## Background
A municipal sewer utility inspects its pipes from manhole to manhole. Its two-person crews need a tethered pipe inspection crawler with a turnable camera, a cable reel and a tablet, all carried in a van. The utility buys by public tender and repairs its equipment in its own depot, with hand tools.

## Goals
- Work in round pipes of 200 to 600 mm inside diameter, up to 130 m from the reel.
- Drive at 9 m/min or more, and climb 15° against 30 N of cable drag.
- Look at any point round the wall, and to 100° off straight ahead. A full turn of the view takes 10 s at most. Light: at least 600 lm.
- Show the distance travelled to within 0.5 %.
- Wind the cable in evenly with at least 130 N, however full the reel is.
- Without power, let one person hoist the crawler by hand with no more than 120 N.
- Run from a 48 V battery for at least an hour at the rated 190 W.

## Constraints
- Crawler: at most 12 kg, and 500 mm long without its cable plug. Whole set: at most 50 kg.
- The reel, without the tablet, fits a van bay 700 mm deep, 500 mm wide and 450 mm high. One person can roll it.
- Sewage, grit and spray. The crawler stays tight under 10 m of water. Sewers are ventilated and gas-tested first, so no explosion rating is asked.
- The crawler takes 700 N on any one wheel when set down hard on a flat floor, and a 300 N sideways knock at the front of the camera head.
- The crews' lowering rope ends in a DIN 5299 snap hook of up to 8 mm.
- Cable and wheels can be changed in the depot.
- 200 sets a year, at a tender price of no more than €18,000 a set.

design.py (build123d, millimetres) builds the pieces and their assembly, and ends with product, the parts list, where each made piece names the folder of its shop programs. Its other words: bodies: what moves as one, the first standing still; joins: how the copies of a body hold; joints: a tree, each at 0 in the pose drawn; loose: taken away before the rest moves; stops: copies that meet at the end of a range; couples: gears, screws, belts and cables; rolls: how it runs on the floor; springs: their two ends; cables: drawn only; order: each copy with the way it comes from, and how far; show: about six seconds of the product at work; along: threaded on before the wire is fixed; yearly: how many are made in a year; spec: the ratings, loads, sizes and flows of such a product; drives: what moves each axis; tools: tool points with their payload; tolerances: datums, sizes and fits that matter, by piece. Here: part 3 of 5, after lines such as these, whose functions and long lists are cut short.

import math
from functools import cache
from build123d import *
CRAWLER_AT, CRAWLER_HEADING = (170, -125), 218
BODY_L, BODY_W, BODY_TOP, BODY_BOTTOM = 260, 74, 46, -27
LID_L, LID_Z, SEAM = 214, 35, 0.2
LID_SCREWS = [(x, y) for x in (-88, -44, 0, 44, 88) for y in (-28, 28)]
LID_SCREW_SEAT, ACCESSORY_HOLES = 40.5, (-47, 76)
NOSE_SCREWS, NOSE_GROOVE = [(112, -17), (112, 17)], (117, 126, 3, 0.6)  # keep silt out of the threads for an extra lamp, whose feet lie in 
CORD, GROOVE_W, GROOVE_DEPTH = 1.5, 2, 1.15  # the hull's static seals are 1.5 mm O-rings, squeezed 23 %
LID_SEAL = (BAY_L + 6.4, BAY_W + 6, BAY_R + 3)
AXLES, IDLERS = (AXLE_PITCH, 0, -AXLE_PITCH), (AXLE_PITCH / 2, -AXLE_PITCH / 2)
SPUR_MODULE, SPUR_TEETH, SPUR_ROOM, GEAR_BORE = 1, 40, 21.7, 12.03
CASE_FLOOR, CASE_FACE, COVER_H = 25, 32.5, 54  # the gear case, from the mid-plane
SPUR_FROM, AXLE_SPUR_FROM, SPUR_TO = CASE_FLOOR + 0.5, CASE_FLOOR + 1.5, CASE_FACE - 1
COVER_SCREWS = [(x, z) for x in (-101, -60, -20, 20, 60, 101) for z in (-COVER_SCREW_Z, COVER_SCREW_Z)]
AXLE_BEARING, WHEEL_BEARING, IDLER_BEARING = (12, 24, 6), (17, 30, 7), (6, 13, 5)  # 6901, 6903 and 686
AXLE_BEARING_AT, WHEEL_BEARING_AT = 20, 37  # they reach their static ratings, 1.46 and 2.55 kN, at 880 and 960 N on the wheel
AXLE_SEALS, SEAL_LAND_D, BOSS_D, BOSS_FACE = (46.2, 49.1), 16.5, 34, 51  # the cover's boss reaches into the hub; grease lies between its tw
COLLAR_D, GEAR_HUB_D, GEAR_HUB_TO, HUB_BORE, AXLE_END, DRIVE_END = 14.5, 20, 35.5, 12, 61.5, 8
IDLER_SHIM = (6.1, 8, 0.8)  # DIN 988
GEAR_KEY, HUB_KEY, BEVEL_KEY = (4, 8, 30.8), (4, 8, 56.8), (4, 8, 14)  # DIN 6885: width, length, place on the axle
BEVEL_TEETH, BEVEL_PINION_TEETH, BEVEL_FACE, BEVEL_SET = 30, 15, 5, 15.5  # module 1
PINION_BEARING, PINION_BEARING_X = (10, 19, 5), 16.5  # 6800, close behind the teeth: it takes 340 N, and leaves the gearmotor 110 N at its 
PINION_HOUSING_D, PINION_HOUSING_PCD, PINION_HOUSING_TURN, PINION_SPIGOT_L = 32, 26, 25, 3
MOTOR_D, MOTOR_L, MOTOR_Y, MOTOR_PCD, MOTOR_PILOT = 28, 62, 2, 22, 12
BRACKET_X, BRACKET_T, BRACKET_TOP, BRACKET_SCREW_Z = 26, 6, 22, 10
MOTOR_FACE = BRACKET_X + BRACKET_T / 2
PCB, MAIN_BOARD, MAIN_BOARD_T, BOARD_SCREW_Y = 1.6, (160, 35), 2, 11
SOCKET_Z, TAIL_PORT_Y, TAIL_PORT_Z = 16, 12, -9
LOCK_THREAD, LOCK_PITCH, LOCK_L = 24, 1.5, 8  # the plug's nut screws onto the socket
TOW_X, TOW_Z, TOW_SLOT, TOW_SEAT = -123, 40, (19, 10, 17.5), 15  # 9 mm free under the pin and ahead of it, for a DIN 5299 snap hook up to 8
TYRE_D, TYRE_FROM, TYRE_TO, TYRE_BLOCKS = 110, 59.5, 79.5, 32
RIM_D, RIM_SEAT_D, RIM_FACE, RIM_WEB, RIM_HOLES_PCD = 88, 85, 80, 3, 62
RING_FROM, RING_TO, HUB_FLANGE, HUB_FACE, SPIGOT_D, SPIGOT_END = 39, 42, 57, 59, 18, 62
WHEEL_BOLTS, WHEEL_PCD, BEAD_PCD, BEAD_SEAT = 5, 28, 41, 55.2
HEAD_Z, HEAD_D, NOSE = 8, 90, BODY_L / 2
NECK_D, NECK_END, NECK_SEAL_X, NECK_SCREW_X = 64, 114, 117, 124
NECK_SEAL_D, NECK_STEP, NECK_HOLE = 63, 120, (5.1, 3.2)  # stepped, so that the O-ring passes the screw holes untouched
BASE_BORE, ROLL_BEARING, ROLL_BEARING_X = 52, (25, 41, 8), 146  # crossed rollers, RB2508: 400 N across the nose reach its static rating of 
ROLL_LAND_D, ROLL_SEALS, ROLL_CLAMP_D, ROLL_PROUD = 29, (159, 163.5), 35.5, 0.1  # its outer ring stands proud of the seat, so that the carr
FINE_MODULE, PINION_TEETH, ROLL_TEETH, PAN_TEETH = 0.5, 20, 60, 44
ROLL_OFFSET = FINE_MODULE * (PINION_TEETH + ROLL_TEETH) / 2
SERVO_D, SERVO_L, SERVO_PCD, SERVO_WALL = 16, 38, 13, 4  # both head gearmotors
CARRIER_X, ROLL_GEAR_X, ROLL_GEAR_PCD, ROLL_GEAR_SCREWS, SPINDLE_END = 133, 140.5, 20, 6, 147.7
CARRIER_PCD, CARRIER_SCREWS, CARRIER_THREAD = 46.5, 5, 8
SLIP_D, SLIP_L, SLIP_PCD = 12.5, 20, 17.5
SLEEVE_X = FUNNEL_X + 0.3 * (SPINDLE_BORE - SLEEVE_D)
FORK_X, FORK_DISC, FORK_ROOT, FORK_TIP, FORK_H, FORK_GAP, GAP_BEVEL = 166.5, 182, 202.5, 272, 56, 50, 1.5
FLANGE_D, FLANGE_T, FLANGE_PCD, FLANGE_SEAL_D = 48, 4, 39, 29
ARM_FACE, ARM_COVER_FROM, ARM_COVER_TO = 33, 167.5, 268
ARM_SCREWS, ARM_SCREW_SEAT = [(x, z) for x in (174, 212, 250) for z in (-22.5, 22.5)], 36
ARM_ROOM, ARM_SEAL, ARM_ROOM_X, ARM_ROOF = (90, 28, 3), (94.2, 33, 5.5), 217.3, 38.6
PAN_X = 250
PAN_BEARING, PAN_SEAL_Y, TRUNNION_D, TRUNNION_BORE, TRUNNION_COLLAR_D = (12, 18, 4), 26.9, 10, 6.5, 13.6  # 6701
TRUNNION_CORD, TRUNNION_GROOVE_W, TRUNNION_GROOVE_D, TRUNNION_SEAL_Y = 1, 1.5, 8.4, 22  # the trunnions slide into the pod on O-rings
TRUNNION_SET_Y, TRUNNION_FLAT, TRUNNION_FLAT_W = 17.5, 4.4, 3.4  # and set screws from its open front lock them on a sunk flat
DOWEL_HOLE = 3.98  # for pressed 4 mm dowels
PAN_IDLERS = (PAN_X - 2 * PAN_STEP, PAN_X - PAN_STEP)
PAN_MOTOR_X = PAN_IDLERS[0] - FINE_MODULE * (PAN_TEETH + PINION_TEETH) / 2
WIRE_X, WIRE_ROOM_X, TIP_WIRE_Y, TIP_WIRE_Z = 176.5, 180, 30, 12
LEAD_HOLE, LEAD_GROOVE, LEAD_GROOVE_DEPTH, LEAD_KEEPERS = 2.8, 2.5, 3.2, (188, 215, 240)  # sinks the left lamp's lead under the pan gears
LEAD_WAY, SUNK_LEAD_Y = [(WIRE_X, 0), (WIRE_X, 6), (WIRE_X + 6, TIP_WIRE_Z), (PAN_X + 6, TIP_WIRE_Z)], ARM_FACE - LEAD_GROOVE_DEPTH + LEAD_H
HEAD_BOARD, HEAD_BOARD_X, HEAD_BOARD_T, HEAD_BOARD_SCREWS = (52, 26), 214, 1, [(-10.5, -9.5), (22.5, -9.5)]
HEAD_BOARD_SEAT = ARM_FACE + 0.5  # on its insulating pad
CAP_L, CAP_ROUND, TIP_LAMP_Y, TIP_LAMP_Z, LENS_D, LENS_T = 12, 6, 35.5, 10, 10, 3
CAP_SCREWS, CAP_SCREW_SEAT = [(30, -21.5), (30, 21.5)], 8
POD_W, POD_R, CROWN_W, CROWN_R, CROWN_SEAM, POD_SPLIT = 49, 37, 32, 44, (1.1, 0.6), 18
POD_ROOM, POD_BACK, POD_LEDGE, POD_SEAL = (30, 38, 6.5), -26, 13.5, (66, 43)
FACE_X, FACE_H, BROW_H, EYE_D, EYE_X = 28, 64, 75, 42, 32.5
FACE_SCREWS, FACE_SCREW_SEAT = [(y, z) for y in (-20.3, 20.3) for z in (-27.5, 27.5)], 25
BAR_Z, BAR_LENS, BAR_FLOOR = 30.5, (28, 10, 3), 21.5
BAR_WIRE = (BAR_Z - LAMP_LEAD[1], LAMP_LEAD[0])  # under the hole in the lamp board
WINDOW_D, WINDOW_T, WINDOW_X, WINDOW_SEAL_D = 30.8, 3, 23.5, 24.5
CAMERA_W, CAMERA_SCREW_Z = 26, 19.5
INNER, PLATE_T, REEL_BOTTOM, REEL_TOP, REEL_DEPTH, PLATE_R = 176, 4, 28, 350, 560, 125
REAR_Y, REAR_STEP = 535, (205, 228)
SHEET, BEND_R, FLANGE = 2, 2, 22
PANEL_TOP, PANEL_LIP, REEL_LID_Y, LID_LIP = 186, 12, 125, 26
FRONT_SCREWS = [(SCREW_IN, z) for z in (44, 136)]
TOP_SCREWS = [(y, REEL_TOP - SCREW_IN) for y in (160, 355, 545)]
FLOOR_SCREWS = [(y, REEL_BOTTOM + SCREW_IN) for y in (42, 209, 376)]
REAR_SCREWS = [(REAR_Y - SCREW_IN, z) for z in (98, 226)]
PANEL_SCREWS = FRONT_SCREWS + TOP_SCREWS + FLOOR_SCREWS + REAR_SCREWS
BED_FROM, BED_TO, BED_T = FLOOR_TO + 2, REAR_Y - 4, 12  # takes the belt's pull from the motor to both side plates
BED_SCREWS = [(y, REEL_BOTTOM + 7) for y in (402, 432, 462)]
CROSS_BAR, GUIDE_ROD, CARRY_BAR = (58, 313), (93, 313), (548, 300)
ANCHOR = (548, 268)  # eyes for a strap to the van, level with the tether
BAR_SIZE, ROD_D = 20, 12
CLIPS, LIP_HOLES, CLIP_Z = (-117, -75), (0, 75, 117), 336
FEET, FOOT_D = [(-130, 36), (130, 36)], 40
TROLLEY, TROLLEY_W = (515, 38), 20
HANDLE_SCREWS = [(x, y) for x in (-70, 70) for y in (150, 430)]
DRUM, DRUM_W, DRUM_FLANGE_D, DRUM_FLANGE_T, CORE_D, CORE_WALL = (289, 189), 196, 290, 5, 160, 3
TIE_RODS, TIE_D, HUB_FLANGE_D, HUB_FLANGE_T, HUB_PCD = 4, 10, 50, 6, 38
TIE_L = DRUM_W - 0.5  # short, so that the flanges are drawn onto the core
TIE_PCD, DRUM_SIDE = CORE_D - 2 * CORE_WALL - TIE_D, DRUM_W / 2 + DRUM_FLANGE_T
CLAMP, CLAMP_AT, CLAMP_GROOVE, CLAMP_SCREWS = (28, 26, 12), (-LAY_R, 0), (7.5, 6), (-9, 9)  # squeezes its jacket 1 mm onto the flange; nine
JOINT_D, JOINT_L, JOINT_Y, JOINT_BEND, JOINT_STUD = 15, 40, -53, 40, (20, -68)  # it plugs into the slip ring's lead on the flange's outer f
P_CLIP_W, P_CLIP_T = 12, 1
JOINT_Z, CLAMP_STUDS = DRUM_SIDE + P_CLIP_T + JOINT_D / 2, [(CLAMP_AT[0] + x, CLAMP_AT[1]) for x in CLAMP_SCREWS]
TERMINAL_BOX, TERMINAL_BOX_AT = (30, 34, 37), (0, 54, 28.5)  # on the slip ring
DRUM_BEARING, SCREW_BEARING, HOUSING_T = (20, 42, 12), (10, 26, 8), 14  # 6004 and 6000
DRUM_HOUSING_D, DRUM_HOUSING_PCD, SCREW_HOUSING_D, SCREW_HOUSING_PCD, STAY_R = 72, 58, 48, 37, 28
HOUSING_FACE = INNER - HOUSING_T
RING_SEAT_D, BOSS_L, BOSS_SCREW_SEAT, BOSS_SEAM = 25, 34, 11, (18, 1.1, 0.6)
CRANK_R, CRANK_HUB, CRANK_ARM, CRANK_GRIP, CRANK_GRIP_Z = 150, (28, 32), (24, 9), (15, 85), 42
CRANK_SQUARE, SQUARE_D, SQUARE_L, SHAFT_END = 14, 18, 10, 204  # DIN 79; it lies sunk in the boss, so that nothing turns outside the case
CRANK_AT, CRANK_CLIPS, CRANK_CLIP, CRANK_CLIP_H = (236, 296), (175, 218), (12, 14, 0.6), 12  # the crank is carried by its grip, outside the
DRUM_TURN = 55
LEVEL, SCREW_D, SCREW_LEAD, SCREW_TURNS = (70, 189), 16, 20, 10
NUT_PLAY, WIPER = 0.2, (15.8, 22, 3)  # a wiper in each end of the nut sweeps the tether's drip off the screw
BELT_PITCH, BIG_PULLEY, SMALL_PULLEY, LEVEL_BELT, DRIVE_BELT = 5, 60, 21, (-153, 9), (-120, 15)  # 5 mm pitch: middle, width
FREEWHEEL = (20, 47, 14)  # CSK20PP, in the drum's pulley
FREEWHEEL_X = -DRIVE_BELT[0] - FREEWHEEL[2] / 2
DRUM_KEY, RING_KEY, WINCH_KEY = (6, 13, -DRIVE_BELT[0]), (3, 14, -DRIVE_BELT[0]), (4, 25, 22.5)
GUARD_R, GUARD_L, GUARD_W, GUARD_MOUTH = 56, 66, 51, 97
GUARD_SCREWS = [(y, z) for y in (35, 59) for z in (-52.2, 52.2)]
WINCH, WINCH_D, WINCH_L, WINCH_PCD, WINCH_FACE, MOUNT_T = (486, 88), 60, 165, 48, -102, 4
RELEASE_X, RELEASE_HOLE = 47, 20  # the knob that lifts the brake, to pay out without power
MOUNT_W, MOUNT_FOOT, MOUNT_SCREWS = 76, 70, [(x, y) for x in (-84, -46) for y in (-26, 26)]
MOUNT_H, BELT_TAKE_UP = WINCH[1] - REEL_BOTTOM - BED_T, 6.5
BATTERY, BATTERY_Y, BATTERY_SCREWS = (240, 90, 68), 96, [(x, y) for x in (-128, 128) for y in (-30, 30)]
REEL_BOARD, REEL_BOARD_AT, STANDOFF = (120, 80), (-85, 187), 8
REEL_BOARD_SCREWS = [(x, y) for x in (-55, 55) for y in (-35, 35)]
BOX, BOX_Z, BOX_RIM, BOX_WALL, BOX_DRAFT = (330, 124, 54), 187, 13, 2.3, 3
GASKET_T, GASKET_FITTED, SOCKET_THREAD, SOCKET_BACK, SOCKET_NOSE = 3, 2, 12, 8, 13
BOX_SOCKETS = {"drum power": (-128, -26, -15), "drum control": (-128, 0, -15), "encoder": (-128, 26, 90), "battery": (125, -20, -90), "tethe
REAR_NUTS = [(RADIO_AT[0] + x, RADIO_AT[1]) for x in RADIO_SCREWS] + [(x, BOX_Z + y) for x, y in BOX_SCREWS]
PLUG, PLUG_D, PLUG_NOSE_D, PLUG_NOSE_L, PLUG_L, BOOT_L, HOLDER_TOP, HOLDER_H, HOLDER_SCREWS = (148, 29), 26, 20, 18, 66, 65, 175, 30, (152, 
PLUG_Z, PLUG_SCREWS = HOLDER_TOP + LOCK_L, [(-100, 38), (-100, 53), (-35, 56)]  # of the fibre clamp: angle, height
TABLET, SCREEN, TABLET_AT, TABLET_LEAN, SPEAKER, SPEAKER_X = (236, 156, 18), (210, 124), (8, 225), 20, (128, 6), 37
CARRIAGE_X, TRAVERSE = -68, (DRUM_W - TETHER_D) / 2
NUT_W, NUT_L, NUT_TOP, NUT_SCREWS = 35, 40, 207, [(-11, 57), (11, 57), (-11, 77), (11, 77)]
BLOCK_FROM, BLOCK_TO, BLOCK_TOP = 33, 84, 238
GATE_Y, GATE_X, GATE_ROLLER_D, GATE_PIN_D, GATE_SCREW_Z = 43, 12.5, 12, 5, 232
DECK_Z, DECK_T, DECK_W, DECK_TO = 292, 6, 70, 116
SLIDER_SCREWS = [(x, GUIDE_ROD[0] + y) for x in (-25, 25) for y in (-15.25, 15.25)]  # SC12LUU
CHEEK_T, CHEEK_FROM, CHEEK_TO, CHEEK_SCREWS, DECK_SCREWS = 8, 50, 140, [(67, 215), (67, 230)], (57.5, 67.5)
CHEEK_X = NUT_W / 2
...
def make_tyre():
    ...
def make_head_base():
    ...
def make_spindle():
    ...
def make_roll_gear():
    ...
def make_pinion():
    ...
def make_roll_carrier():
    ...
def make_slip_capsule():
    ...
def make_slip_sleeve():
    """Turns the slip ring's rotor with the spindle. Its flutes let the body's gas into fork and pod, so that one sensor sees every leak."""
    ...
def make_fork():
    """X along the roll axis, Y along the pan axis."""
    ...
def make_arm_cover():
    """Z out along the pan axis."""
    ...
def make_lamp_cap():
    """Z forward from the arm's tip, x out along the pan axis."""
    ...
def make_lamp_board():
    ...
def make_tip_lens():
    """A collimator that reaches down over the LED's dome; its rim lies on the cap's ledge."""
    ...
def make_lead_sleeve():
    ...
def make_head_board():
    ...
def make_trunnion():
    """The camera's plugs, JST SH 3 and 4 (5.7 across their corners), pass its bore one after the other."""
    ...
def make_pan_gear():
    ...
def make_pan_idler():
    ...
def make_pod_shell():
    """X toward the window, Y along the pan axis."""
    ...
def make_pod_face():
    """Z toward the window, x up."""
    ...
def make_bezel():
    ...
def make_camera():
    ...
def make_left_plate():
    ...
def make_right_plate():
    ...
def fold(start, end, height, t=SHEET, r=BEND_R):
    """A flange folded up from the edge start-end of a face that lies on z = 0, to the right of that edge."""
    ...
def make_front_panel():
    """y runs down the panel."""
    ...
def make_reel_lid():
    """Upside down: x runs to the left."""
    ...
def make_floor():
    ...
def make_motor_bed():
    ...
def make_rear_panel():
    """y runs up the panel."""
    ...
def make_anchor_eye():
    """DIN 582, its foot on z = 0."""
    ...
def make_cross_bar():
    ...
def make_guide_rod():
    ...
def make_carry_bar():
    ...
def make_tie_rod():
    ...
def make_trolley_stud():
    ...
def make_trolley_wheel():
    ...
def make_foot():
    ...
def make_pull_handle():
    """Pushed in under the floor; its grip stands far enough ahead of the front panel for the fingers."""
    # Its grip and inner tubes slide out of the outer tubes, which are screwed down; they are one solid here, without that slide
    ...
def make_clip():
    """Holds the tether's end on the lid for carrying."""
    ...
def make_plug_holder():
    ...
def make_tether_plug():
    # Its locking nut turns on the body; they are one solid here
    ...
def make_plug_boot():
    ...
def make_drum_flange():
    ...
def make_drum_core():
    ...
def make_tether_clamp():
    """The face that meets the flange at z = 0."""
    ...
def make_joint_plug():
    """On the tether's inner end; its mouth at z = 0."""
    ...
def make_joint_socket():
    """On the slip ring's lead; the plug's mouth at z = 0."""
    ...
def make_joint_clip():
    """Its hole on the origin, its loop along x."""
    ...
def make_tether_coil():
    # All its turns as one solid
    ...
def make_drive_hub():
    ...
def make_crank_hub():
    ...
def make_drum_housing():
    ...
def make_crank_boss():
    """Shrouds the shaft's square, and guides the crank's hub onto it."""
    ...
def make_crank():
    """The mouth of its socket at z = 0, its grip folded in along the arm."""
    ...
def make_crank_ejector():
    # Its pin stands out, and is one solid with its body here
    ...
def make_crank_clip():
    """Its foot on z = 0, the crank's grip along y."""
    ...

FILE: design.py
def make_drum_slip_stator():
    with BuildPart() as stator:
        revolve(half_section((23.1, 0), (33, 0, 1), (33, 40, 1), (23.1, 40)), Axis.Z)
        with Locations((STAY_R, 0, 40)):
            plain_hole(4, 9)
        with Locations(TERMINAL_BOX_AT):
            Box(*TERMINAL_BOX)
        fillet(edges(Select.LAST), 1.5)
        with Locations(plane((0, 30, 20), (0, 1, 0))):  # its neck
            Cylinder(6, 10, align=UP)
    return stator.part


def make_drum_slip_rotor():
    with BuildPart() as rotor:
        revolve(half_section((RING_SEAT_D / 2 + 0.02, -9), (23, -9), (23, 38), (RING_SEAT_D / 2 + 0.02, 38)), Axis.Z)
        with Locations(plane((23, 0, -4.5), (1, 0, 0))):
            plain_hole(4, 12)
    return rotor.part


def pulley_r(teeth):
    return teeth * BELT_PITCH / 2 / math.pi - 0.57


def make_pulley(teeth, belt_w, bore, hub_d, hub_l=8, nose=0, key=None, set_screw=True, play=0.03):
    """The belt's middle at z = 0 and the hub toward +z. Only the small ones have flanges, so a belt slides off the large one."""
    r, half, side = pulley_r(teeth), belt_w / 2 + 1, belt_w / 2 + 2.5
    with BuildPart() as pulley:
        with BuildSketch():
            Circle(r)
            with PolarLocations(r - 0.6, teeth):
                Circle(1.55, mode=Mode.SUBTRACT)
        extrude(amount=side, both=True)
        if teeth == SMALL_PULLEY:
            with Locations((0, 0, half), (0, 0, -side)):
                Cylinder(r + 2.8, side - half, align=UP)
        Cylinder(hub_d / 2, side + hub_l, align=UP)
        if nose:
            Cylinder(bore / 2 + 2, side + nose, align=DOWN)
        Cylinder((bore + play) / 2, 100, mode=Mode.SUBTRACT)
        if key:
            keyway(key, bore)
        if set_screw:
            with Locations(plane((hub_d / 2, 0, side + hub_l / 2), (1, 0, 0))):
                plain_hole(4, hub_d / 2)
    return pulley.part


def make_freewheel(outer):
    """One ring of the sprag bearing, with its keyway."""
    ring = (make_outer_ring if outer else make_inner_ring)(*FREEWHEEL)
    with BuildPart() as freewheel:
        add(ring)
        if outer:
            with Locations((FREEWHEEL[1] / 2 - KEY_DEPTH[RING_KEY[0]], 0)):
                Box(RING_KEY[0], RING_KEY[0], FREEWHEEL[2], align=(Align.MIN, Align.CENTER, Align.MIN), mode=Mode.SUBTRACT)
        else:
            keyway(DRUM_KEY[0], FREEWHEEL[0])
    return freewheel.part


def make_drum_motor():
    at = WINCH_FACE - RELEASE_X
    with BuildPart() as motor:
        add(make_gearmotor(WINCH_D, WINCH_L, 30, 12, WINCH_PCD, 4, 5, 45))
        revolve(Pos(0, 0, at) * Rot(0, -90, 0) * half_section((0, 0), (4, 0), (4, 54), (7, 54), (7, 64, 1), (0, 64)), Axis((0, 0, at), (1, 0, 0)))
    return motor.part


def make_belt(big, small, width):
    # Its back, round the large and the small pulley; the teeth are left out
    span = math.dist(big, small)
    turn, lean = math.atan2(small[1] - big[1], small[0] - big[0]), math.acos((pulley_r(BIG_PULLEY) - pulley_r(SMALL_PULLEY)) / span)
    at = lambda centre, r, a: (centre[0] + r * math.cos(turn + a), centre[1] + r * math.sin(turn + a))
    with BuildPart() as belt:
        with BuildSketch():
            for back, mode in ((1.7, Mode.ADD), (0, Mode.SUBTRACT)):
                large, little = pulley_r(BIG_PULLEY) + back, pulley_r(SMALL_PULLEY) + back
                with BuildLine():
                    ThreePointArc(at(big, large, lean), at(big, large, math.pi), at(big, large, -lean))
                    ThreePointArc(at(small, little, -lean), at(small, little, 0), at(small, little, lean))
                    for a in (lean, -lean):
                        Line(at(big, large, a), at(small, little, a))
                make_face(mode=mode)
        extrude(amount=width / 2, both=True)
    return belt.part


def make_motor_mount():
    """The foot on z = 0, from the motor's face."""
    height, start = MOUNT_H, MOUNT_T
    with BuildPart() as mount:
        with Locations((start, 0, 0)):
            Box(MOUNT_FOOT - start, MOUNT_W, MOUNT_T, align=(Align.MIN, Align.CENTER, Align.MIN))
        fold((start, MOUNT_W / 2), (start, -MOUNT_W / 2), height + 32, MOUNT_T, MOUNT_T)
        with Locations(*[(x - WINCH_FACE, y, MOUNT_T) for x, y in MOUNT_SCREWS]):
            plain_hole(CLINCH[5][0], MOUNT_T)
        for y, z, d in [(0, 0, 30.3)] + [(*at, CLEAR[5]) for at in circle_of(WINCH_PCD, 4, 45)]:
            with Locations(plane((0, y, height + z), (1, 0, 0))):
                plain_hole(d, MOUNT_T)
    return mount.part


def make_lugged_box(length, width, height, lugs):
    """Battery pack and radio: closed units with screw lugs."""
    with BuildPart() as box:
        with BuildSketch():
            RectangleRounded(length, width, 5)
        extrude(amount=height)
        fillet(faces().sort_by(Axis.Z)[-1].edges(), 2)
        with BuildSketch():
            with Locations(*{(0, y) for _, y in lugs}):
                SlotCenterToCenter(2 * lugs[-1][0], 12)
            with Locations(*lugs):
                Circle(CLEAR[4] / 2, mode=Mode.SUBTRACT)
        extrude(amount=4)
    return box.part


def make_reel_board():
    return make_slab(*REEL_BOARD, PCB, 3, REEL_BOARD_SCREWS)


def make_panel_fitting(thread, behind, *front):
    """Goes through the rear panel from outside; the panel's face at z = 0."""
    with BuildPart() as fitting:
        revolve(half_section((0, -behind), (thread / 2, -behind), (thread / 2, 0), *front), Axis.Z)
    return fitting.part


def make_panel_nut(thread):
    with BuildPart() as nut:
        with BuildSketch():
            RegularPolygon(thread / 2 + 2.5, 6, major_radius=False)
            Circle(thread / 2, mode=Mode.SUBTRACT)
        extrude(amount=3)
    return nut.part


# ================================================================ level wind
def make_reversing_screw():
    # The turns that join the two grooves at their ends are left out
    r, reach, end = SCREW_D / 2, SCREW_LEAD * SCREW_TURNS / 2, HOUSING_FACE + SCREW_BEARING[2]
    journal, shoulder = journal_d(SCREW_BEARING) / 2, LEVEL_BELT[0] + LEVEL_BELT[1] / 2 + 2.5 + 8
    with BuildPart() as screw:
        revolve(half_section(*[corner for way, step in ((-1, -shoulder), (1, HOUSING_FACE)) for corner in
                               [(0, way * end), (journal, way * end, 0.5), (journal, way * step), (6.5, way * step), (6.5, way * (step - 1)), (r, way * (step - 1))][::-way]]).rotate(Axis.Z, 90), Axis.Z)
        for left_hand, depth in ((False, 2.5), (True, 2.2)):
            section = half_section((r - depth, -1.6), (r + 0.5, -2), (r + 0.5, 2), (r - depth, 1.6))
            groove = Solid.sweep(section, Wire(Edge.make_helix(SCREW_LEAD, SCREW_LEAD, r, lefthand=left_hand)), is_frenet=True)
            for k in range(SCREW_TURNS):
                add(Pos(0, 0, k * SCREW_LEAD - reach) * groove, clean=False, mode=Mode.SUBTRACT)
    return screw.part


def make_screw_nut():
    with BuildPart() as nut:
        with Locations((0, LEVEL[0], NUT_TOP)):
            Box(NUT_W, NUT_L, NUT_L, align=DOWN)
        chamfer(edges().filter_by(Axis.X).group_by(Axis.Z)[0], 4)
        with Locations(plane((NUT_W / 2, *LEVEL), (1, 0, 0))):
            plain_hole(SCREW_D + NUT_PLAY, NUT_W)
        with Locations(*[plane((way * NUT_W / 2, *LEVEL), (way, 0, 0)) for way in (1, -1)]):
            plain_hole(*WIPER[1:])
        with Locations(*[(x, y, NUT_TOP) for x, y in NUT_SCREWS]):
            plain_hole(4, 8.5)
    return nut.part


def make_belt_guard():
    """Its rim at z = 0, on the left plate."""
    with BuildPart() as guard:
        with BuildSketch():
            Circle(GUARD_R)
            Rectangle(GUARD_L, 2 * GUARD_R, align=(Align.MIN, Align.CENTER))
        extrude(amount=GUARD_W)
        chamfer(faces().sort_by(Axis.Z)[-1].edges(), 1)
        with BuildSketch():
            Circle(GUARD_R - 3.5)
            Rectangle(GUARD_L, GUARD_MOUTH, align=(Align.MIN, Align.CENTER))
        extrude(amount=GUARD_W - 3, mode=Mode.SUBTRACT)
        with Locations((0, 0, GUARD_W)):
            plain_hole(SCREW_D + 2, 3)
        with Locations(*[plane((x, y, 0), (0, 0, -1)) for x, y in GUARD_SCREWS]):
            tapped_hole(4, 9.5)
    return guard.part


def make_carriage_block():
    with BuildPart() as block:
        with Locations((0, BLOCK_FROM, NUT_TOP)):
            Box(NUT_W, BLOCK_TO - BLOCK_FROM, BLOCK_TOP - NUT_TOP, align=(Align.CENTER, Align.MIN, Align.MIN))
        chamfer(edges().filter_by(Axis.Z), 1)
        with BuildSketch(Plane((0, *SHEAVE_SLOT[1:]))):
            RectangleRounded(SHEAVE_SLOT[0], 2 * GUIDE_RIM_D, 2.6, align=(Align.CENTER, Align.MIN))
        extrude(amount=BLOCK_TOP - SHEAVE_SLOT[2], mode=Mode.SUBTRACT)
        with Locations(*[(x, y, NUT_TOP + 18) for x, y in NUT_SCREWS]):
            counterbored_hole(4, 18, 8, 20)
        for way in (1, -1):
            with Locations((way * GATE_X, GATE_Y, BLOCK_TOP)):
                reamed_hole(GATE_PIN_D, 12)
            with Locations(plane((way * GATE_X, BLOCK_FROM, GATE_SCREW_Z), (0, -1, 0))):
                plain_hole(3, GATE_Y - BLOCK_FROM)
        with Locations(*[plane((CHEEK_X, y, z), (1, 0, 0)) for y, z in CHEEK_SCREWS]):
            tapped_hole(4, 9.5)
    return block.part

def make_carriage_cheek():
    """x to the rear, y up, z to the right from the carriage block."""
    with BuildPart() as cheek:
        with BuildSketch():
            ear, top = GUIDES[1][0], DECK_Z + 12
            Polygon((CHEEK_FROM, NUT_TOP + 1), (CHEEK_TO, NUT_TOP + 1), (ear + 13, top), (ear - 10, top), (ear - 22, DECK_Z), (CHEEK_FROM, DECK_Z), align=None)
            fillet(vertices().filter_by(lambda corner: corner.Y < DECK_Z or corner.X > DECK_TO), 7)
        extrude(amount=CHEEK_T)
        for x, y, d in [(*COUNTER, 20), (PRESS_PIVOT_Y, PRESS_Z, 5), (PRESS_STOP_Y, PRESS_STOP_Z, DOWEL_HOLE), *[(*at, GUIDE_PIN_D) for at in GUIDES],
                        *[(*at, CLEAR[4]) for at in CHEEK_SCREWS]]:
            with Locations((x, y, CHEEK_T)):
                plain_hole(d, CHEEK_T)
        with Locations(*[plane((COUNTER[0] + x, COUNTER[1] + y, 0), (0, 0, -1)) for x, y in circle_of(ENCODER_PCD, 3)]):
            countersunk_hole(3, CHEEK_T)
        with Locations(*[plane((y, DECK_Z, CHEEK_T / 2), (0, 1, 0)) for y in DECK_SCREWS]):
            tapped_hole(4, 7.5)
    return cheek.part


def make_carriage_deck():
    with BuildPart() as deck:
        with BuildSketch(Plane.XY.offset(DECK_Z)):
            side = [(20, BLOCK_FROM), (20, CHEEK_FROM), (DECK_W / 2, CHEEK_FROM), (DECK_W / 2, DECK_TO)]
            Polygon(*side, *[(-x, y) for x, y in side[::-1]], align=None)
            fillet(vertices(), 5.5)
        extrude(amount=DECK_T)
        below = plane((0, 0, DECK_Z), (0, 0, -1))
        with Locations(*[(way * GATE_X, GATE_Y, DECK_Z + DECK_T) for way in (1, -1)]):
            plain_hole(GATE_PIN_D + 0.1, DECK_T)
        with Locations(*[below * Pos(x, -y) for x, y in SLIDER_SCREWS]):
            countersunk_hole(5, DECK_T)
        with Locations(*[(CHEEK_X + CHEEK_T / 2, y, DECK_Z + DECK_T) for y in DECK_SCREWS]):
            countersunk_hole(4, DECK_T)
        with Locations(below * Pos(PRESS_X, -PRESS_SPRING_Y)):
            plain_hole(SPRING_D + 0.5, SPRING_SEAT)
    return deck.part


def make_slider():
    """A ball bushing in its block, on the guide rod."""
    base = DECK_Z + DECK_T
    with BuildPart() as slider:
        with BuildSketch(Plane.YZ):
            with Locations((GUIDE_ROD[0], base)):
                Polygon((-21, 0), (21, 0), (21, 24), (12, 24), (9, 28), (-9, 28), (-12, 24), (-21, 24), align=None)
            with Locations(GUIDE_ROD):
                Circle(ROD_D / 2 + 0.02, mode=Mode.SUBTRACT)
        extrude(amount=DECK_W / 2, both=True)
        with Locations(*[plane((x, y, base), (0, 0, -1)) for x, y in SLIDER_SCREWS]):
            plain_hole(5, 12)
        with Locations(plane((0, GUIDE_ROD[0] - 21, GUIDE_ROD[1]), (0, -1, 0))):  # grease hole
            plain_hole(4, 6)
        with Locations(*[plane((way * DECK_W / 2, *GUIDE_ROD), (way, 0, 0)) for way in (1, -1)]):  # the bushing's ends
            plain_hole(21, 1.5)
    return slider.part


@cache
def make_gate_roller():
    r, height = GATE_ROLLER_D / 2, DECK_Z - BLOCK_TOP - 0.4
    with BuildPart() as roller:
        revolve(half_section((2.6, 0), (r, 0, 0.8), (r, height, 0.8), (2.6, height)), Axis.Z)
    return roller.part


def make_encoder():
    with BuildPart() as encoder:
        add(make_gearmotor(ENCODER_D, ENCODER_L, 20, 6, ENCODER_PCD, 3, 3))
        with Locations(*[(0, 0, -z) for z in ENCODER_SEAMS]):  # of its flange and its end cap
            Torus(ENCODER_D / 2, 0.8, mode=Mode.SUBTRACT)
    return encoder.part


def make_counter_wheel():
    """Its tread is knurled."""
    r = COUNTER_D / 2
    with BuildPart() as wheel:
        revolve(half_section((3.01, -6), (r, -6, 0.5), (r, 6, 0.5), (8, 6), (8, 16, 0.5), (3.01, 16)), Axis.Z)
        with Locations(plane((8, 0, 11), (1, 0, 0))):
            plain_hole(3, 8)
    return wheel.part


def make_press_arm():
    """x to the rear from its pivot, y up."""
    reach = COUNTER[0] - PRESS_PIVOT_Y
    with BuildPart() as arm:
        with BuildSketch():
            with Locations((reach / 2, 0)):
                SlotCenterToCenter(reach, PRESS_ARM[1])
            Circle(2.55, mode=Mode.SUBTRACT)
            with Locations((reach, 0)):
                Circle(2.5, mode=Mode.SUBTRACT)
        extrude(amount=PRESS_ARM[0] / 2, both=True)
        with Locations(plane((PRESS_SPRING_Y - PRESS_PIVOT_Y, PRESS_ARM[1] / 2, 0), (0, 1, 0))):
            plain_hole(SPRING_D + 0.5, SPRING_SEAT)
    return arm.part


def make_headed_pin(free, pressed, d=5):
    """The underside of its head at z = 0."""
    r, head = pressed_d(d) / 2, d / 2 + 1.5
    with BuildPart() as pin:
        revolve(half_section((0, -2), (head, -2, 0.4), (head, 0), (r, 0), (r, free + pressed, 0.4), (0, free + pressed)), Axis.Z)
    return pin.part


@cache
def make_guide_pin():
    return make_headed_pin(CHEEK_X + GUIDE_W / 2 + 0.2, CHEEK_T - 0.5, GUIDE_PIN_D)


@cache
def make_guide_roller():
    bore, rim, half, sleeve = GUIDE_PIN_D / 2 + 0.1, GUIDE_RIM_D / 2, GUIDE_W / 2, GUIDE_PIN_D / 2 + 1.5
    with BuildPart() as roller:
        revolve(half_section((bore, -half), (rim, -half, 0.5), (rim, half, 0.5), (sleeve, half), (sleeve, CHEEK_X - 0.3), (bore, CHEEK_X - 0.3)), Axis.Z)
        Torus((GUIDE_D + GUIDE_GROOVE) / 2, GUIDE_GROOVE / 2, mode=Mode.SUBTRACT)
    return roller.part


def make_arm_pin():
    return make_headed_pin(PRESS_ARM[0] + 0.7, CHEEK_T - 0.5)


def make_roller_pin():
    return make_headed_pin(15.2, PRESS_ARM[0] - 0.5)


def make_press_roller():
    with BuildPart() as roller:
        revolve(half_section((2.6, -7), (PRESS_D / 2, -7, 0.5), (PRESS_D / 2, 7, 0.5), (4.5, 7), (4.5, 7.8), (2.6, 7.8)), Axis.Z)
    return roller.part


# ================================================================ tablet: y up its face, z toward the viewer
def make_tablet_bumper():
    width, height, thick = TABLET
    lean = math.radians(TABLET_LEAN)
    with BuildPart() as bumper:
        with BuildSketch():
            RectangleRounded(width, height, 12, align=(Align.CENTER, Align.MIN))
        extrude(amount=thick)
        with BuildSketch(Plane.XY.offset(thick)):  # the corners stand proud of the sides
            with Locations((width / 2, height / 2), (-width / 2, height / 2)):
                Rectangle(5, height - 64)
            with Locations(*[(x, y) for x in (-48, 48) for y in (0, height)]):
                Rectangle(40, 4)
        extrude(amount=-thick, mode=Mode.SUBTRACT)
        with BuildSketch(Plane.XY.offset(thick)):
            with Locations((0, height / 2)):
                RectangleRounded(width - 9, height - 9, 8)
        extrude(amount=-14, mode=Mode.SUBTRACT)
        with BuildSketch(Plane.YZ):  # kickstand
            toe = lambda reach: (reach * math.sin(lean), -reach * math.cos(lean))
            Polygon((100, 0), (92, 0), toe(78), toe(84), align=None)
        extrude(amount=45, both=True)
    return bumper.part


def make_tablet():
    width, height, thick = TABLET
    with BuildPart() as tablet:
        with BuildSketch(Plane.XY.offset(thick - 14)):
            with Locations((0, height / 2)):
                RectangleRounded(width - 9, height - 9, 8)
        extrude(amount=13)
        with Locations((0, height / 2 - 5, thick - 1)):
            Box(SCREEN[0] + 2, SCREEN[1] + 2, 1, align=DOWN, mode=Mode.SUBTRACT)
        with Locations(*[(x, height - 13, thick - 1) for x in (-70, -46)]):
            plain_hole(3, 0.5)
        with Locations((SPEAKER_X, height - 11, thick - 1)):
            Box(*SPEAKER, 0.8, align=DOWN, mode=Mode.SUBTRACT)
    return tablet.part


def make_tablet_screen():
    with BuildPart() as screen:
        with Locations((0, TABLET[1] / 2 - 5, TABLET[2] - 1)):
            Box(*SCREEN, 1, align=DOWN)
    return screen.part


# ================================================================ where things stand
X, Y, Z = Vector(1, 0, 0), Vector(0, 1, 0), Vector(0, 0, 1)
FLIP = Rot(180, 0, 0)
crawler = Location((*CRAWLER_AT, TYRE_D / 2), (0, 0, CRAWLER_HEADING))
sides = [crawler, crawler * Rot(0, 0, 180)]  # left, right
flanks = [side * Location(plane((0, 0, 0), (0, 1, 0))) for side in sides]
stubs = [side * Location(plane((x, 0, 0), (0, 1, 0), (0, 0, 1))) for side in sides for x in AXLES]
middles, corners = [stubs[1], stubs[4]], [stubs[k] for k in (0, 2, 3, 5)]
idlers = [flank * Pos(x, 0) for flank in flanks for x in IDLERS]
motors = [side * Location(plane((MOTOR_FACE, MOTOR_Y, 0), (-1, 0, 0), (0, 0, 1))) for side in sides]
bevels = [side * Location(plane((0, MOTOR_Y, 0), (1, 0, 0), (0, 0, 1))) for side in sides]
tail = crawler * Location(plane((-NOSE, 0, 0), (-1, 0, 0), (0, -1, 0)))
head = crawler * Pos(0, 0, HEAD_Z)
nose = head * Location(plane((0, 0, 0), (1, 0, 0), (0, 0, 1)))
arms = [head * Location(plane((0, 0, 0), (0, way, 0))) for way in (1, -1)]
tips = [head * turn * Location(plane((FORK_TIP, 0, 0), (1, 0, 0))) for turn in (Rot(0, 0, 0), FLIP)]
pod, eye = head * Pos(PAN_X, 0, 0), nose * Pos(0, 0, PAN_X)
servos = [nose * Pos(-ROLL_OFFSET, 0, CARRIER_X), arms[0] * Pos(PAN_MOTOR_X, 0, ARM_FACE - SERVO_WALL)]
rotors = [servos[0] * Rot(0, 0, 180 + 180 / PINION_TEETH), servos[1] * Rot(0, 0, 180 / PINION_TEETH - 90)]
pinions = [rotors[0] * Pos(0, 0, 12.3) * FLIP, rotors[1] * Pos(0, 0, 4.5)]
walls = [Location(plane((0, 0, 0), (way, 0, 0), (0, way, 0))) for way in (-1, 1)]  # out through the left and the right plate
LEFT, RIGHT = walls


def across(wall, y, z, out=0):
    """A frame on a line across the reel, its z pointing out through that wall."""
    return Pos(0, y, z) * wall * Pos(0, 0, out)


def radial(r, z):
    """A set screw's frame on the +x side of a shaft."""
    return Location(plane((r, 0, z), (1, 0, 0)))


def on_plates(holes, out=INNER + PLATE_T):
    return [across(wall, *at, out) for wall in walls for at in holes]


def around(frame, pcd, count, z, start=45):
    return [frame * Pos(x, y, z) for x, y in circle_of(pcd, count, start)]


drum_ends, level_ends = [across(wall, *DRUM) for wall in walls], [across(wall, *LEVEL) for wall in walls]
spool = [end * Rot(0, 0, way * DRUM_TURN) for end, way in zip(drum_ends, (1, -1))]
joint = spool[1] * Location(plane((0, JOINT_Y, JOINT_Z), (1, 0, 0)))
crank_clips = [across(RIGHT, CRANK_AT[0], z, INNER + PLATE_T) for z in CRANK_CLIPS]
winch = across(LEFT, *WINCH, -WINCH_FACE)
pulleys = [across(RIGHT, *DRUM, LEVEL_BELT[0]), across(RIGHT, *LEVEL, LEVEL_BELT[0]), across(LEFT, *WINCH, -DRIVE_BELT[0])]
carriage = Pos(CARRIAGE_X, 0, 0)
encoder = carriage * across(LEFT, *COUNTER, -CHEEK_X - CHEEK_T) * Rot(0, 0, 180)
floor, back = Pos(0, 0, REEL_BOTTOM), Location(plane((0, REAR_Y, 0), (0, -1, 0)))
hood = back * Pos(0, BOX_Z, SHEET + GASKET_FITTED)
box_sockets = {name: hood * Pos(x, y, BOX[2]) * Rot(0, 0, turn) for name, (x, y, turn) in BOX_SOCKETS.items()}
tablet = Pos(*TABLET_AT, REEL_TOP) * Rot(90 - TABLET_LEAN, 0, 0)
SUNK = (CORD - GROOVE_DEPTH) / 2 + GROOVE_DEPTH - CORD / 2  # an O-ring's middle, under the face of its groove

if __name__ == "__main__":
    assembly = Compound(children=[
        crawler * make_tub(),  # Tub-1
        crawler * make_lid(),  # Lid-1
        crawler * Pos(0, 0, LID_Z + SUNK) * make_laid_o_ring(rounded_loop(*LID_SEAL)),  # Lid seal-1
        *[crawler * Pos(*at, LID_SCREW_SEAT) * make_cap_screw(3, 12) for at in LID_SCREWS],  # Lid screw
        *[crawler * Pos(*at, BODY_TOP) * make_button_screw(3, 6) for at in NOSE_SCREWS],  # Nose screw
        *[at * make_side_cover() for at in flanks],  # Side cover
        *[at * Pos(0, 0, CASE_FACE + SUNK) * seal for seal in [make_laid_o_ring(gear_case_loop())] for at in flanks],  # Cover seal
        *[at * Pos(x, y, BODY_W / 2) * make_sunk_screw(3, 10) for at in flanks for x, y in COVER_SCREWS],  # Cover screw
        *[at * make_axle() for at in corners],  # Axle
        *[at * make_drive_axle() for at in middles],  # Drive axle
        *[at * make_axle_gear() for at in stubs],  # Axle gear
        *[at * Pos(AXLE_BEARING[0] / 2 - KEY_DEPTH[4], 0) * make_key(*GEAR_KEY) for at in stubs],  # Gear key
        *[at * Pos(0, 0, AXLE_BEARING_AT) * make_inner_ring(*AXLE_BEARING) for at in stubs],  # Axle bearing inner
        *[at * Pos(0, 0, AXLE_BEARING_AT) * make_outer_ring(*AXLE_BEARING) for at in stubs],  # Axle bearing outer
        *[at * Pos(0, 0, WHEEL_BEARING_AT) * make_inner_ring(*WHEEL_BEARING) for at in stubs],  # Wheel bearing inner
        *[at * Pos(0, 0, WHEEL_BEARING_AT) * make_outer_ring(*WHEEL_BEARING) for at in stubs],  # Wheel bearing outer
        *[at * Pos(0, 0, z) * make_x_ring(SEAL_LAND_D) for z in AXLE_SEALS for at in stubs],  # Axle seal
        *[at * Rot(0, 0, 180 / SPUR_TEETH) * make_idler_gear() for at in idlers],  # Idler gear
        *[at * make_idler_pin() for at in idlers],  # Idler pin
        *[at * Pos(0, 0, SPUR_TO - IDLER_BEARING[2]) * make_inner_ring(*IDLER_BEARING) for at in idlers],  # Idler bearing inner
        *[at * Pos(0, 0, SPUR_TO - IDLER_BEARING[2]) * make_outer_ring(*IDLER_BEARING) for at in idlers],  # Idler bearing outer
        *[at * Pos(0, 0, SPUR_TO) * make_ring(*IDLER_SHIM) for at in idlers],  # Idler shim
        *[at * Pos(0, 0, MOTOR_Y) * make_bevel_wheel() for at in middles],  # Bevel wheel
        *[at * Pos(AXLE_BEARING[0] / 2 - KEY_DEPTH[4], 0) * make_key(*BEVEL_KEY) for at in middles],  # Bevel key
        *[at * radial(11.5, BEVEL_SET) * make_set_screw(3, 4) for at in middles],  # Bevel set screw
        *[at * make_bevel_pinion() for at in bevels],  # Bevel pinion
        *[at * make_pinion_housing() for at in bevels],  # Pinion housing
        *[at * Pos(0, 0, PINION_BEARING_X) * make_inner_ring(*PINION_BEARING) for at in bevels],  # Pinion bearing inner
        *[at * Pos(0, 0, PINION_BEARING_X) * make_outer_ring(*PINION_BEARING) for at in bevels],  # Pinion bearing outer
        *[at * FLIP * make_cap_screw(2.5, 12) for bevel in bevels for at in around(bevel, PINION_HOUSING_PCD, 2, PINION_BEARING_X, PINION_HOUSING_TURN)],  # Pinion housing screw
        *[at * RIGHT * make_motor_bracket() for at in sides],  # Motor bracket
        *[at * Pos(x * BRACKET_X, y * BRACKET_SCREW_Z, CASE_FLOOR) * make_sunk_screw(3, 12) for at in flanks for x in (1, -1) for y in (1, -1)],  # Bracket screw
        *[at * make_gearmotor(MOTOR_D, MOTOR_L, MOTOR_PILOT, 6, MOTOR_PCD, 4, 3) for at in motors],  # Drive motor
        *[at * make_output_shaft(6, 17) for at in motors],  # Drive motor shaft
        *[at * make_cap_screw(3, 8) for motor in motors for at in around(motor, MOTOR_PCD, 4, BRACKET_T - 3.2, 0)],  # Drive motor screw
        crawler * Pos(0, 0, BRACKET_TOP) * make_main_board(),  # Main board-1
        *[crawler * Pos(x * BRACKET_X, y * BOARD_SCREW_Y, BRACKET_TOP + MAIN_BOARD_T) * make_button_screw(3, 6) for x in (1, -1) for y in (1, -1)],  # Main board screw
        tail * Pos(0, SOCKET_Z) * make_bulkhead(20, 24, LOCK_THREAD, PLUG_NOSE_L + 2, PLUG_NOSE_D + 0.1, PLUG_NOSE_L, pins=6),  # Tether socket-1
        tail * Pos(-TAIL_PORT_Y, TAIL_PORT_Z) * make_bulkhead(12, 14, 11, 15, 5, 1),  # Fill valve-1
        tail * Pos(TAIL_PORT_Y, TAIL_PORT_Z) * make_bulkhead(12, 16, 15, 9, 10, 1.5),  # Rear camera-1
        flanks[0] * Pos(TOW_X, -TOW_Z, TOW_SEAT) * make_cap_screw(5, 30),  # Tow pin-1
        *[at * make_wheel_hub() for at in stubs],  # Wheel hub
        *[at * make_bead_ring() for at in stubs],  # Bead ring
        *[at * make_small_tyre() for at in stubs],  # Small tyre
        *[at * make_cap_screw(2.5, 16) for stub in stubs for at in around(stub, BEAD_PCD, WHEEL_BOLTS, BEAD_SEAT, 180)],  # Bead screw
        *[at * Pos(HUB_BORE / 2 - KEY_DEPTH[HUB_KEY[0]], 0) * make_key(*HUB_KEY) for at in stubs],  # Hub key
        *[at * Pos(0, 0, SPIGOT_END) * make_ring(*WIDE_WASHER) for at in stubs],  # Hub washer
        *[at * Pos(0, 0, SPIGOT_END + WIDE_WASHER[2]) * make_button_screw(5, 8) for at in stubs],  # Hub screw
        *[at * make_rim() for at in corners],  # Rim
        *[at * make_tyre() for at in corners],  # Tyre
        *[at * make_cap_screw(4, 10, 9) for stub in corners for at in around(stub, WHEEL_PCD, WHEEL_BOLTS, HUB_FACE + RIM_WEB, 0)],  # Wheel bolt

        nose * make_head_base(),  # Head base-1
        nose * Pos(0, 0, NECK_SEAL_X) * make_o_ring(NECK_SEAL_D - 2 * SUNK),  # Neck seal-1
        *[at * Pos(NECK_SCREW_X, 0, BODY_W / 2) * make_button_screw(5, 8) for at in arms],  # Neck screw
        nose * Pos(0, 0, ROLL_BEARING_X) * make_inner_ring(*ROLL_BEARING),  # Roll bearing inner-1
        nose * Pos(0, 0, ROLL_BEARING_X) * make_outer_ring(*ROLL_BEARING),  # Roll bearing outer-1
        *[nose * Pos(0, 0, x) * make_x_ring(ROLL_LAND_D) for x in ROLL_SEALS],  # Roll seal
        nose * make_spindle(),  # Spindle-1
        nose * Pos(0, 0, SLEEVE_X) * make_slip_sleeve(),  # Slip sleeve-1
        nose * Pos(0, 0, FORK_X + FLANGE_T + SUNK) * make_o_ring(FLANGE_SEAL_D),  # Spindle seal-1
        *[at * FLIP * make_sunk_screw(3, 10) for at in around(nose, FLANGE_PCD, 4, FORK_X)],  # Spindle screw
        nose * make_roll_gear(),  # Roll gear-1
        *[at * FLIP * make_cap_screw(2, 10) for at in around(nose, ROLL_GEAR_PCD, ROLL_GEAR_SCREWS, ROLL_GEAR_X + 2.2)],  # Roll gear screw
        nose * make_roll_carrier(),  # Roll carrier-1
        *[at * FLIP * make_cap_screw(2.5, 20) for at in around(nose, CARRIER_PCD, CARRIER_SCREWS, CARRIER_X, 0)],  # Carrier screw
        nose * Pos(0, 0, CARRIER_X) * make_slip_capsule(),  # Roll slip ring-1
        nose * Pos(0, 0, CARRIER_X + SLIP_L - 8) * make_disc(5, 16),  # Roll slip rotor-1
        *[at * FLIP * make_cap_screw(2, 5) for at in around(nose, SLIP_PCD, 2, CARRIER_X - 1.5, 90)],  # Slip ring screw
        *[at * make_gearmotor(SERVO_D, SERVO_L, 7, 3, SERVO_PCD, 2, 2, 90) for at in servos],  # Head motor
        *[at * make_output_shaft(3, 12) for at in rotors],  # Head motor shaft
        *[at * make_cap_screw(2, 5) for servo in servos for at in around(servo, SERVO_PCD, 2, SERVO_WALL - 2.1, 90)],  # Head motor screw
        *[at * make_pinion() for at in pinions],  # Pinion
        *[at * radial(4, 6) * make_set_screw(2, 3) for at in pinions],  # Pinion screw
        head * make_fork(),  # Fork-1
        *[at * make_arm_cover() for at in arms],  # Arm cover
        *[at * Pos(ARM_ROOM_X, 0, ARM_FACE + SUNK) * make_laid_o_ring(rounded_loop(*ARM_SEAL)) for at in arms],  # Arm seal
        *[at * Pos(x, y, ARM_SCREW_SEAT) * make_cap_screw(2.5, 8) for at in arms for x, y in ARM_SCREWS],  # Arm screw
        *[at * make_lamp_cap() for at in tips],  # Lamp cap
        *[at * Pos(x, y, CAP_SCREW_SEAT) * make_cap_screw(2.5, 12) for at in tips for x, y in CAP_SCREWS],  # Lamp cap screw
        *[at * Pos(TIP_LAMP_Y, way * TIP_LAMP_Z) * make_tip_lens() for at in tips for way in (1, -1)],  # Tip lens
        *[at * Pos(TIP_LAMP_Y, 0) * Rot(0, 0, 90) * make_lamp_board() for at in tips],  # Lamp board
        *[eye * Pos(way * BAR_Z, 0, BAR_FLOOR) * Rot(0, 0, way * 90) * make_lamp_board() for way in (1, -1)],  # Lamp board
        *[head * Location(plane((FORK_TIP, way * TIP_WIRE_Y, TIP_WIRE_Z), (-1, 0, 0))) * make_lead_sleeve() for way in (1, -1)],  # Lead sleeve
        *[eye * Pos(way * BAR_WIRE[0], way * BAR_WIRE[1], POD_SPLIT) * make_lead_sleeve() for way in (1, -1)],  # Lead sleeve
        *[head * Location(plane((x, SUNK_LEAD_Y, TIP_WIRE_Z), (1, 0, 0))) * make_lead_sleeve() for x in LEAD_KEEPERS],  # Lead sleeve
        *[eye * Pos(way * BAR_Z, 0, FACE_X - BAR_LENS[2]) * Rot(0, 0, 90) * make_slab(*BAR_LENS, 3) for way in (1, -1)],  # Bar lens
        arms[1] * Pos(HEAD_BOARD_X, 0, ARM_FACE) * make_slab(*HEAD_BOARD, HEAD_BOARD_SEAT - ARM_FACE, 2, HEAD_BOARD_SCREWS, 2.2),  # Head board pad-1
        arms[1] * Pos(HEAD_BOARD_X, 0, HEAD_BOARD_SEAT) * make_head_board(),  # Head board-1
        *[arms[1] * Pos(HEAD_BOARD_X + x, y, HEAD_BOARD_SEAT + HEAD_BOARD_T) * make_cap_screw(2, 5) for x, y in HEAD_BOARD_SCREWS],  # Head board screw
        *[at * Pos(PAN_X, 0, ARM_FACE - PAN_BEARING[2]) * make_inner_ring(*PAN_BEARING) for at in arms],  # Pan bearing inner
        *[at * Pos(PAN_X, 0, ARM_FACE - PAN_BEARING[2]) * make_outer_ring(*PAN_BEARING) for at in arms],  # Pan bearing outer
        *[at * Pos(PAN_X, 0, PAN_SEAL_Y) * make_x_ring(PAN_BEARING[0]) for at in arms],  # Pan seal
        *[arms[0] * Pos(x, 0, ARM_FACE - 5) * make_disc(4, 10) for x in PAN_IDLERS],  # Pan idler pin
        *[arms[0] * Pos(x, 0, ARM_FACE) * Rot(0, 0, k * 180 / PAN_TEETH) * make_pan_idler() for k, x in enumerate(PAN_IDLERS)],  # Pan idler
        arms[0] * Pos(PAN_X, 0) * make_pan_gear(),  # Pan gear-1
        arms[1] * Pos(PAN_X, 0) * make_trunnion(),  # Trunnion-1
        *[at * Pos(PAN_X, 0, TRUNNION_SEAL_Y) * make_o_ring((TRUNNION_D + TRUNNION_GROOVE_D) / 2, TRUNNION_CORD) for at in arms],  # Trunnion seal
        *[at * Pos(PAN_X, 0) * radial(TRUNNION_FLAT + 8, TRUNNION_SET_Y) * make_set_screw(3, 8) for at in arms],  # Trunnion screw
        pod * make_pod_shell(),  # Pod shell-1
        eye * make_pod_face(),  # Pod face-1
        eye * Pos(0, 0, POD_SPLIT + SUNK) * make_laid_o_ring(rounded_loop(*POD_SEAL, POD_SEAL[1] / 2)),  # Pod seal-1
        *[eye * Pos(z, y, FACE_SCREW_SEAT) * make_cap_screw(2.5, 12) for y, z in FACE_SCREWS],  # Pod screw
        eye * Pos(0, 0, WINDOW_X - SUNK) * make_o_ring(WINDOW_SEAL_D),  # Window seal-1
        eye * Pos(0, 0, WINDOW_X) * make_disc(WINDOW_D, WINDOW_T),  # Window-1
        eye * Pos(0, 0, WINDOW_X + WINDOW_T) * make_ring(23, WINDOW_D, 0.5),  # Window washer-1
        eye * make_bezel(),  # Bezel-1
        eye * make_camera(),  # Camera-1
        *[eye * Pos(way * CAMERA_SCREW_Z, 0, POD_SPLIT - 1.5) * FLIP * make_cap_screw(2, 6) for way in (1, -1)],  # Camera screw

        RIGHT * Pos(0, 0, -INNER - PLATE_T) * make_left_plate(),  # Left plate-1
        RIGHT * Pos(0, 0, INNER) * make_right_plate(),  # Right plate-1
        Rot(-90, 0, 0) * make_front_panel(),  # Front panel-1
        Pos(0, 0, REEL_TOP) * Rot(0, 180, 0) * make_reel_lid(),  # Reel lid-1
        floor * make_floor(),  # Floor-1
        back * make_rear_panel(),  # Rear panel-1
        *[at * FLIP * make_clinch_nut(4) for holes in (FRONT_SCREWS, TOP_SCREWS, FLOOR_SCREWS, REAR_SCREWS) for at in on_plates(holes, INNER - SHEET)],  # Panel nut
        *[Location(plane((x, REEL_LID_Y + SHEET, CLIP_Z), (0, 1, 0))) * make_clinch_nut(4) for x in CLIPS],  # Panel nut
        *[floor * Pos(*at, SHEET) * make_clinch_nut(4) for at in HANDLE_SCREWS[::2]],  # Panel nut
        *[floor * Pos(x, BATTERY_Y + y) * FLIP * make_clinch_nut(4) for x, y in BATTERY_SCREWS],  # Panel nut
        *[back * Pos(*at) * FLIP * make_clinch_nut(4) for at in REAR_NUTS],  # Panel nut
        *[floor * Pos(*at, SHEET) * make_clinch_nut(5) for at in FEET],  # Foot nut
        *[at * make_button_screw(4, 10) for at in on_plates(PANEL_SCREWS)],  # Panel screw

        across(RIGHT, *CROSS_BAR) * make_cross_bar(),  # Cross bar-1
        across(RIGHT, *GUIDE_ROD) * make_guide_rod(),  # Guide rod-1
        across(RIGHT, *CARRY_BAR) * make_carry_bar(),  # Carry bar-1
        *[at * make_button_screw(5, 16) for at in on_plates([CROSS_BAR, GUIDE_ROD, CARRY_BAR])],  # Bar screw
        floor * make_motor_bed(),  # Motor bed-1
        *[at * make_button_screw(5, 16) for at in on_plates(BED_SCREWS)],  # Bed screw
        *[at * FLIP * make_anchor_eye() for at in on_plates([ANCHOR], INNER)],  # Anchor eye
        *[at * make_button_screw(6, 12) for at in on_plates([ANCHOR])],  # Anchor screw
        *[at * make_trolley_stud() for at in on_plates([TROLLEY], INNER - TROLLEY_W - 4.3)],  # Trolley stud
        *[at * make_trolley_wheel() for at in on_plates([TROLLEY], INNER - TROLLEY_W - 4.3)],  # Trolley wheel
        *[at * make_button_screw(6, 12) for at in on_plates([TROLLEY])],  # Trolley screw
        *[floor * Pos(*at) * make_foot() for at in FEET],  # Foot
        *[floor * Pos(*at, -7) * FLIP * make_button_screw(5, 12) for at in FEET],  # Foot screw
        floor * make_pull_handle(),  # Pull handle-1
        *[floor * Pos(*at, -5) * FLIP * make_button_screw(4, 12) for at in HANDLE_SCREWS],  # Handle screw
        *[Location(plane((x, REEL_LID_Y, CLIP_Z), (0, -1, 0))) * make_clip() for x in CLIPS],  # Lid clip
        *[Location(plane((x, REEL_LID_Y - 1, CLIP_Z), (0, -1, 0))) * make_button_screw(4, 6) for x in CLIPS],  # Clip screw
        Pos(*PLUG, HOLDER_TOP) * make_plug_holder(),  # Plug holder-1
        *[across(RIGHT, PLUG[1], z, INNER + PLATE_T) * make_button_screw(4, 12) for z in HOLDER_SCREWS],  # Holder screw
        Pos(*PLUG, PLUG_Z) * make_tether_plug(),  # Tether plug-1
        Pos(*PLUG, PLUG_Z + PLUG_L) * make_plug_boot(),  # Plug boot-1
        tablet * make_tablet_bumper(),  # Tablet bumper-1
        tablet * make_tablet(),  # Tablet-1
        tablet * make_tablet_screen(),  # Tablet screen-1

        *[at * Pos(0, 0, DRUM_W / 2) * make_drum_flange() for at in spool],  # Drum flange
        spool[1] * make_drum_core(),  # Drum core-1
        spool[1] * make_tether_coil(),  # Tether-1
        *[at * make_tie_rod() for at in around(spool[1], TIE_PCD, TIE_RODS, (TIE_L - DRUM_W) / 2)],  # Tie rod
        *[at * make_button_screw(5, 16) for end in spool for at in around(end, TIE_PCD, TIE_RODS, DRUM_SIDE)],  # Tie screw
        spool[0] * make_drive_hub(),  # Drive hub-1
        spool[1] * make_crank_hub(),  # Crank hub-1
        spool[1] * Pos(*CLAMP_AT, DRUM_SIDE) * FLIP * make_tether_clamp(),  # Tether clamp-1
        *[spool[1] * Pos(*at, DRUM_W / 2) * make_disc(4, 25) for at in CLAMP_STUDS],  # Clamp stud
        *[spool[1] * Pos(*at, DRUM_SIDE + CLAMP[2]) * make_lock_nut() for at in CLAMP_STUDS],  # Clamp nut
        joint * make_joint_plug(),  # Joint plug-1
        joint * make_joint_socket(),  # Joint socket-1
        spool[1] * Pos(*JOINT_STUD, DRUM_SIDE) * make_joint_clip(),  # Joint clip-1
        spool[1] * Pos(*JOINT_STUD, DRUM_W / 2) * make_disc(4, 15),  # Joint stud-1
        spool[1] * Pos(*JOINT_STUD, DRUM_SIDE + 2 * P_CLIP_T) * make_lock_nut(),  # Joint nut-1
        *[at * FLIP * make_cap_screw(5, 10) for end in spool for at in around(end, HUB_PCD, 4, DRUM_W / 2)],  # Drum hub screw
        *[at * Pos(0, 0, HOUSING_FACE) * make_drum_housing() for at in drum_ends],  # Drum housing
        *[at * Pos(0, 0, HOUSING_FACE) * make_inner_ring(*DRUM_BEARING) for at in drum_ends],  # Drum bearing inner
        *[at * Pos(0, 0, HOUSING_FACE) * make_outer_ring(*DRUM_BEARING) for at in drum_ends],  # Drum bearing outer
        *[at * make_button_screw(5, 16) for at in around(drum_ends[0], DRUM_HOUSING_PCD, 4, INNER + PLATE_T)],  # Drum housing screw
        drum_ends[1] * Pos(0, 0, INNER + PLATE_T) * make_crank_boss(),  # Crank boss-1
        *[at * make_cap_screw(5, 25) for at in around(drum_ends[1], DRUM_HOUSING_PCD, 4, INNER + PLATE_T + BOSS_SCREW_SEAT)],  # Boss screw
        across(RIGHT, *CRANK_AT, INNER + PLATE_T + CRANK_CLIP_H + CRANK_GRIP_Z) * FLIP * make_crank(),  # Crank-1
        spool[1] * Pos(0, 0, SHAFT_END) * make_crank_ejector(),  # Crank ejector-1
        *[at * make_crank_clip() for at in crank_clips],  # Crank clip
        *[at * Pos(0, 0, CRANK_CLIP[2]) * make_button_screw(4, 12) for at in crank_clips],  # Crank clip screw
        *[at * Pos(0, 0, -PLATE_T) * FLIP * make_lock_nut() for at in crank_clips],  # Crank clip nut
        drum_ends[1] * Pos(0, 0, HOUSING_FACE - 40) * make_drum_slip_stator(),  # Drum slip ring-1
        drum_ends[1] * Pos(0, 0, HOUSING_FACE - 40) * make_drum_slip_rotor(),  # Drum slip rotor-1
        drum_ends[1] * radial(22.5, HOUSING_FACE - 44.5) * make_set_screw(4, 10),  # Drum slip screw-1
        drum_ends[1] * Pos(STAY_R, 0, INNER + PLATE_T + BOSS_SCREW_SEAT) * make_cap_screw(4, 35),  # Stay screw-1
        spool[0] * Pos(DRUM_BEARING[0] / 2 - KEY_DEPTH[6], 0) * make_key(*DRUM_KEY),  # Drum key-1
        spool[0] * Pos(0, 0, FREEWHEEL_X) * make_freewheel(outer=False),  # Freewheel inner-1
        spool[0] * Pos(0, 0, FREEWHEEL_X) * make_freewheel(outer=True),  # Freewheel outer-1
        spool[0] * Pos(FREEWHEEL[1] / 2 - KEY_DEPTH[RING_KEY[0]], 0) * make_key(*RING_KEY),  # Freewheel key-1
        spool[0] * Pos(0, 0, FREEWHEEL_X + FREEWHEEL[2]) * make_ring(20.1, 26, 11),  # Pulley spacer-1
        spool[0] * Pos(0, 0, -DRIVE_BELT[0]) * make_pulley(BIG_PULLEY, DRIVE_BELT[1], FREEWHEEL[1], 60, hub_l=0, key=RING_KEY[0], set_screw=False, play=-0.02),  # Drum pulley-1
        pulleys[0] * make_pulley(SMALL_PULLEY, LEVEL_BELT[1], 20, 28, nose=2),  # Timing pulley-1
        pulleys[1] * make_pulley(BIG_PULLEY, LEVEL_BELT[1], 10, 18, nose=2),  # Screw pulley-1
        pulleys[2] * make_pulley(SMALL_PULLEY, DRIVE_BELT[1], 12, 24, key=WINCH_KEY[0]),  # Motor pulley-1
        *[at * radial(r + 4, z) * make_set_screw(4, 4) for at, r, z in zip(pulleys, (10, 5, 7.5), (11, 11, 14))],  # Pulley screw
        RIGHT * Pos(0, 0, LEVEL_BELT[0]) * make_belt(LEVEL, DRUM, LEVEL_BELT[1]),  # Level belt-1
        RIGHT * Pos(0, 0, DRIVE_BELT[0]) * make_belt(DRUM, WINCH, DRIVE_BELT[1]),  # Drive belt-1
        floor * Pos(WINCH_FACE, WINCH[0], BED_T) * make_motor_mount(),  # Motor mount-1
        *[floor * Pos(x, WINCH[0] + y, BED_T + MOUNT_T) * make_clinch_nut(5) for x, y in MOUNT_SCREWS],  # Mount nut
        *[floor * Pos(x, WINCH[0] + y) * FLIP * make_ring(*WIDE_WASHER) for x, y in MOUNT_SCREWS],  # Mount washer
        *[floor * Pos(x, WINCH[0] + y, -WIDE_WASHER[2]) * FLIP * make_button_screw(5, 20) for x, y in MOUNT_SCREWS],  # Mount screw
        winch * make_drum_motor(),  # Drum motor-1
        winch * make_output_shaft(12, 36, WINCH_KEY),  # Drum motor shaft-1
        winch * Pos(6 - KEY_DEPTH[4], 0) * make_key(*WINCH_KEY),  # Motor key-1
        *[at * make_button_screw(5, 12) for at in around(winch, WINCH_PCD, 4, MOUNT_T)],  # Drum motor screw
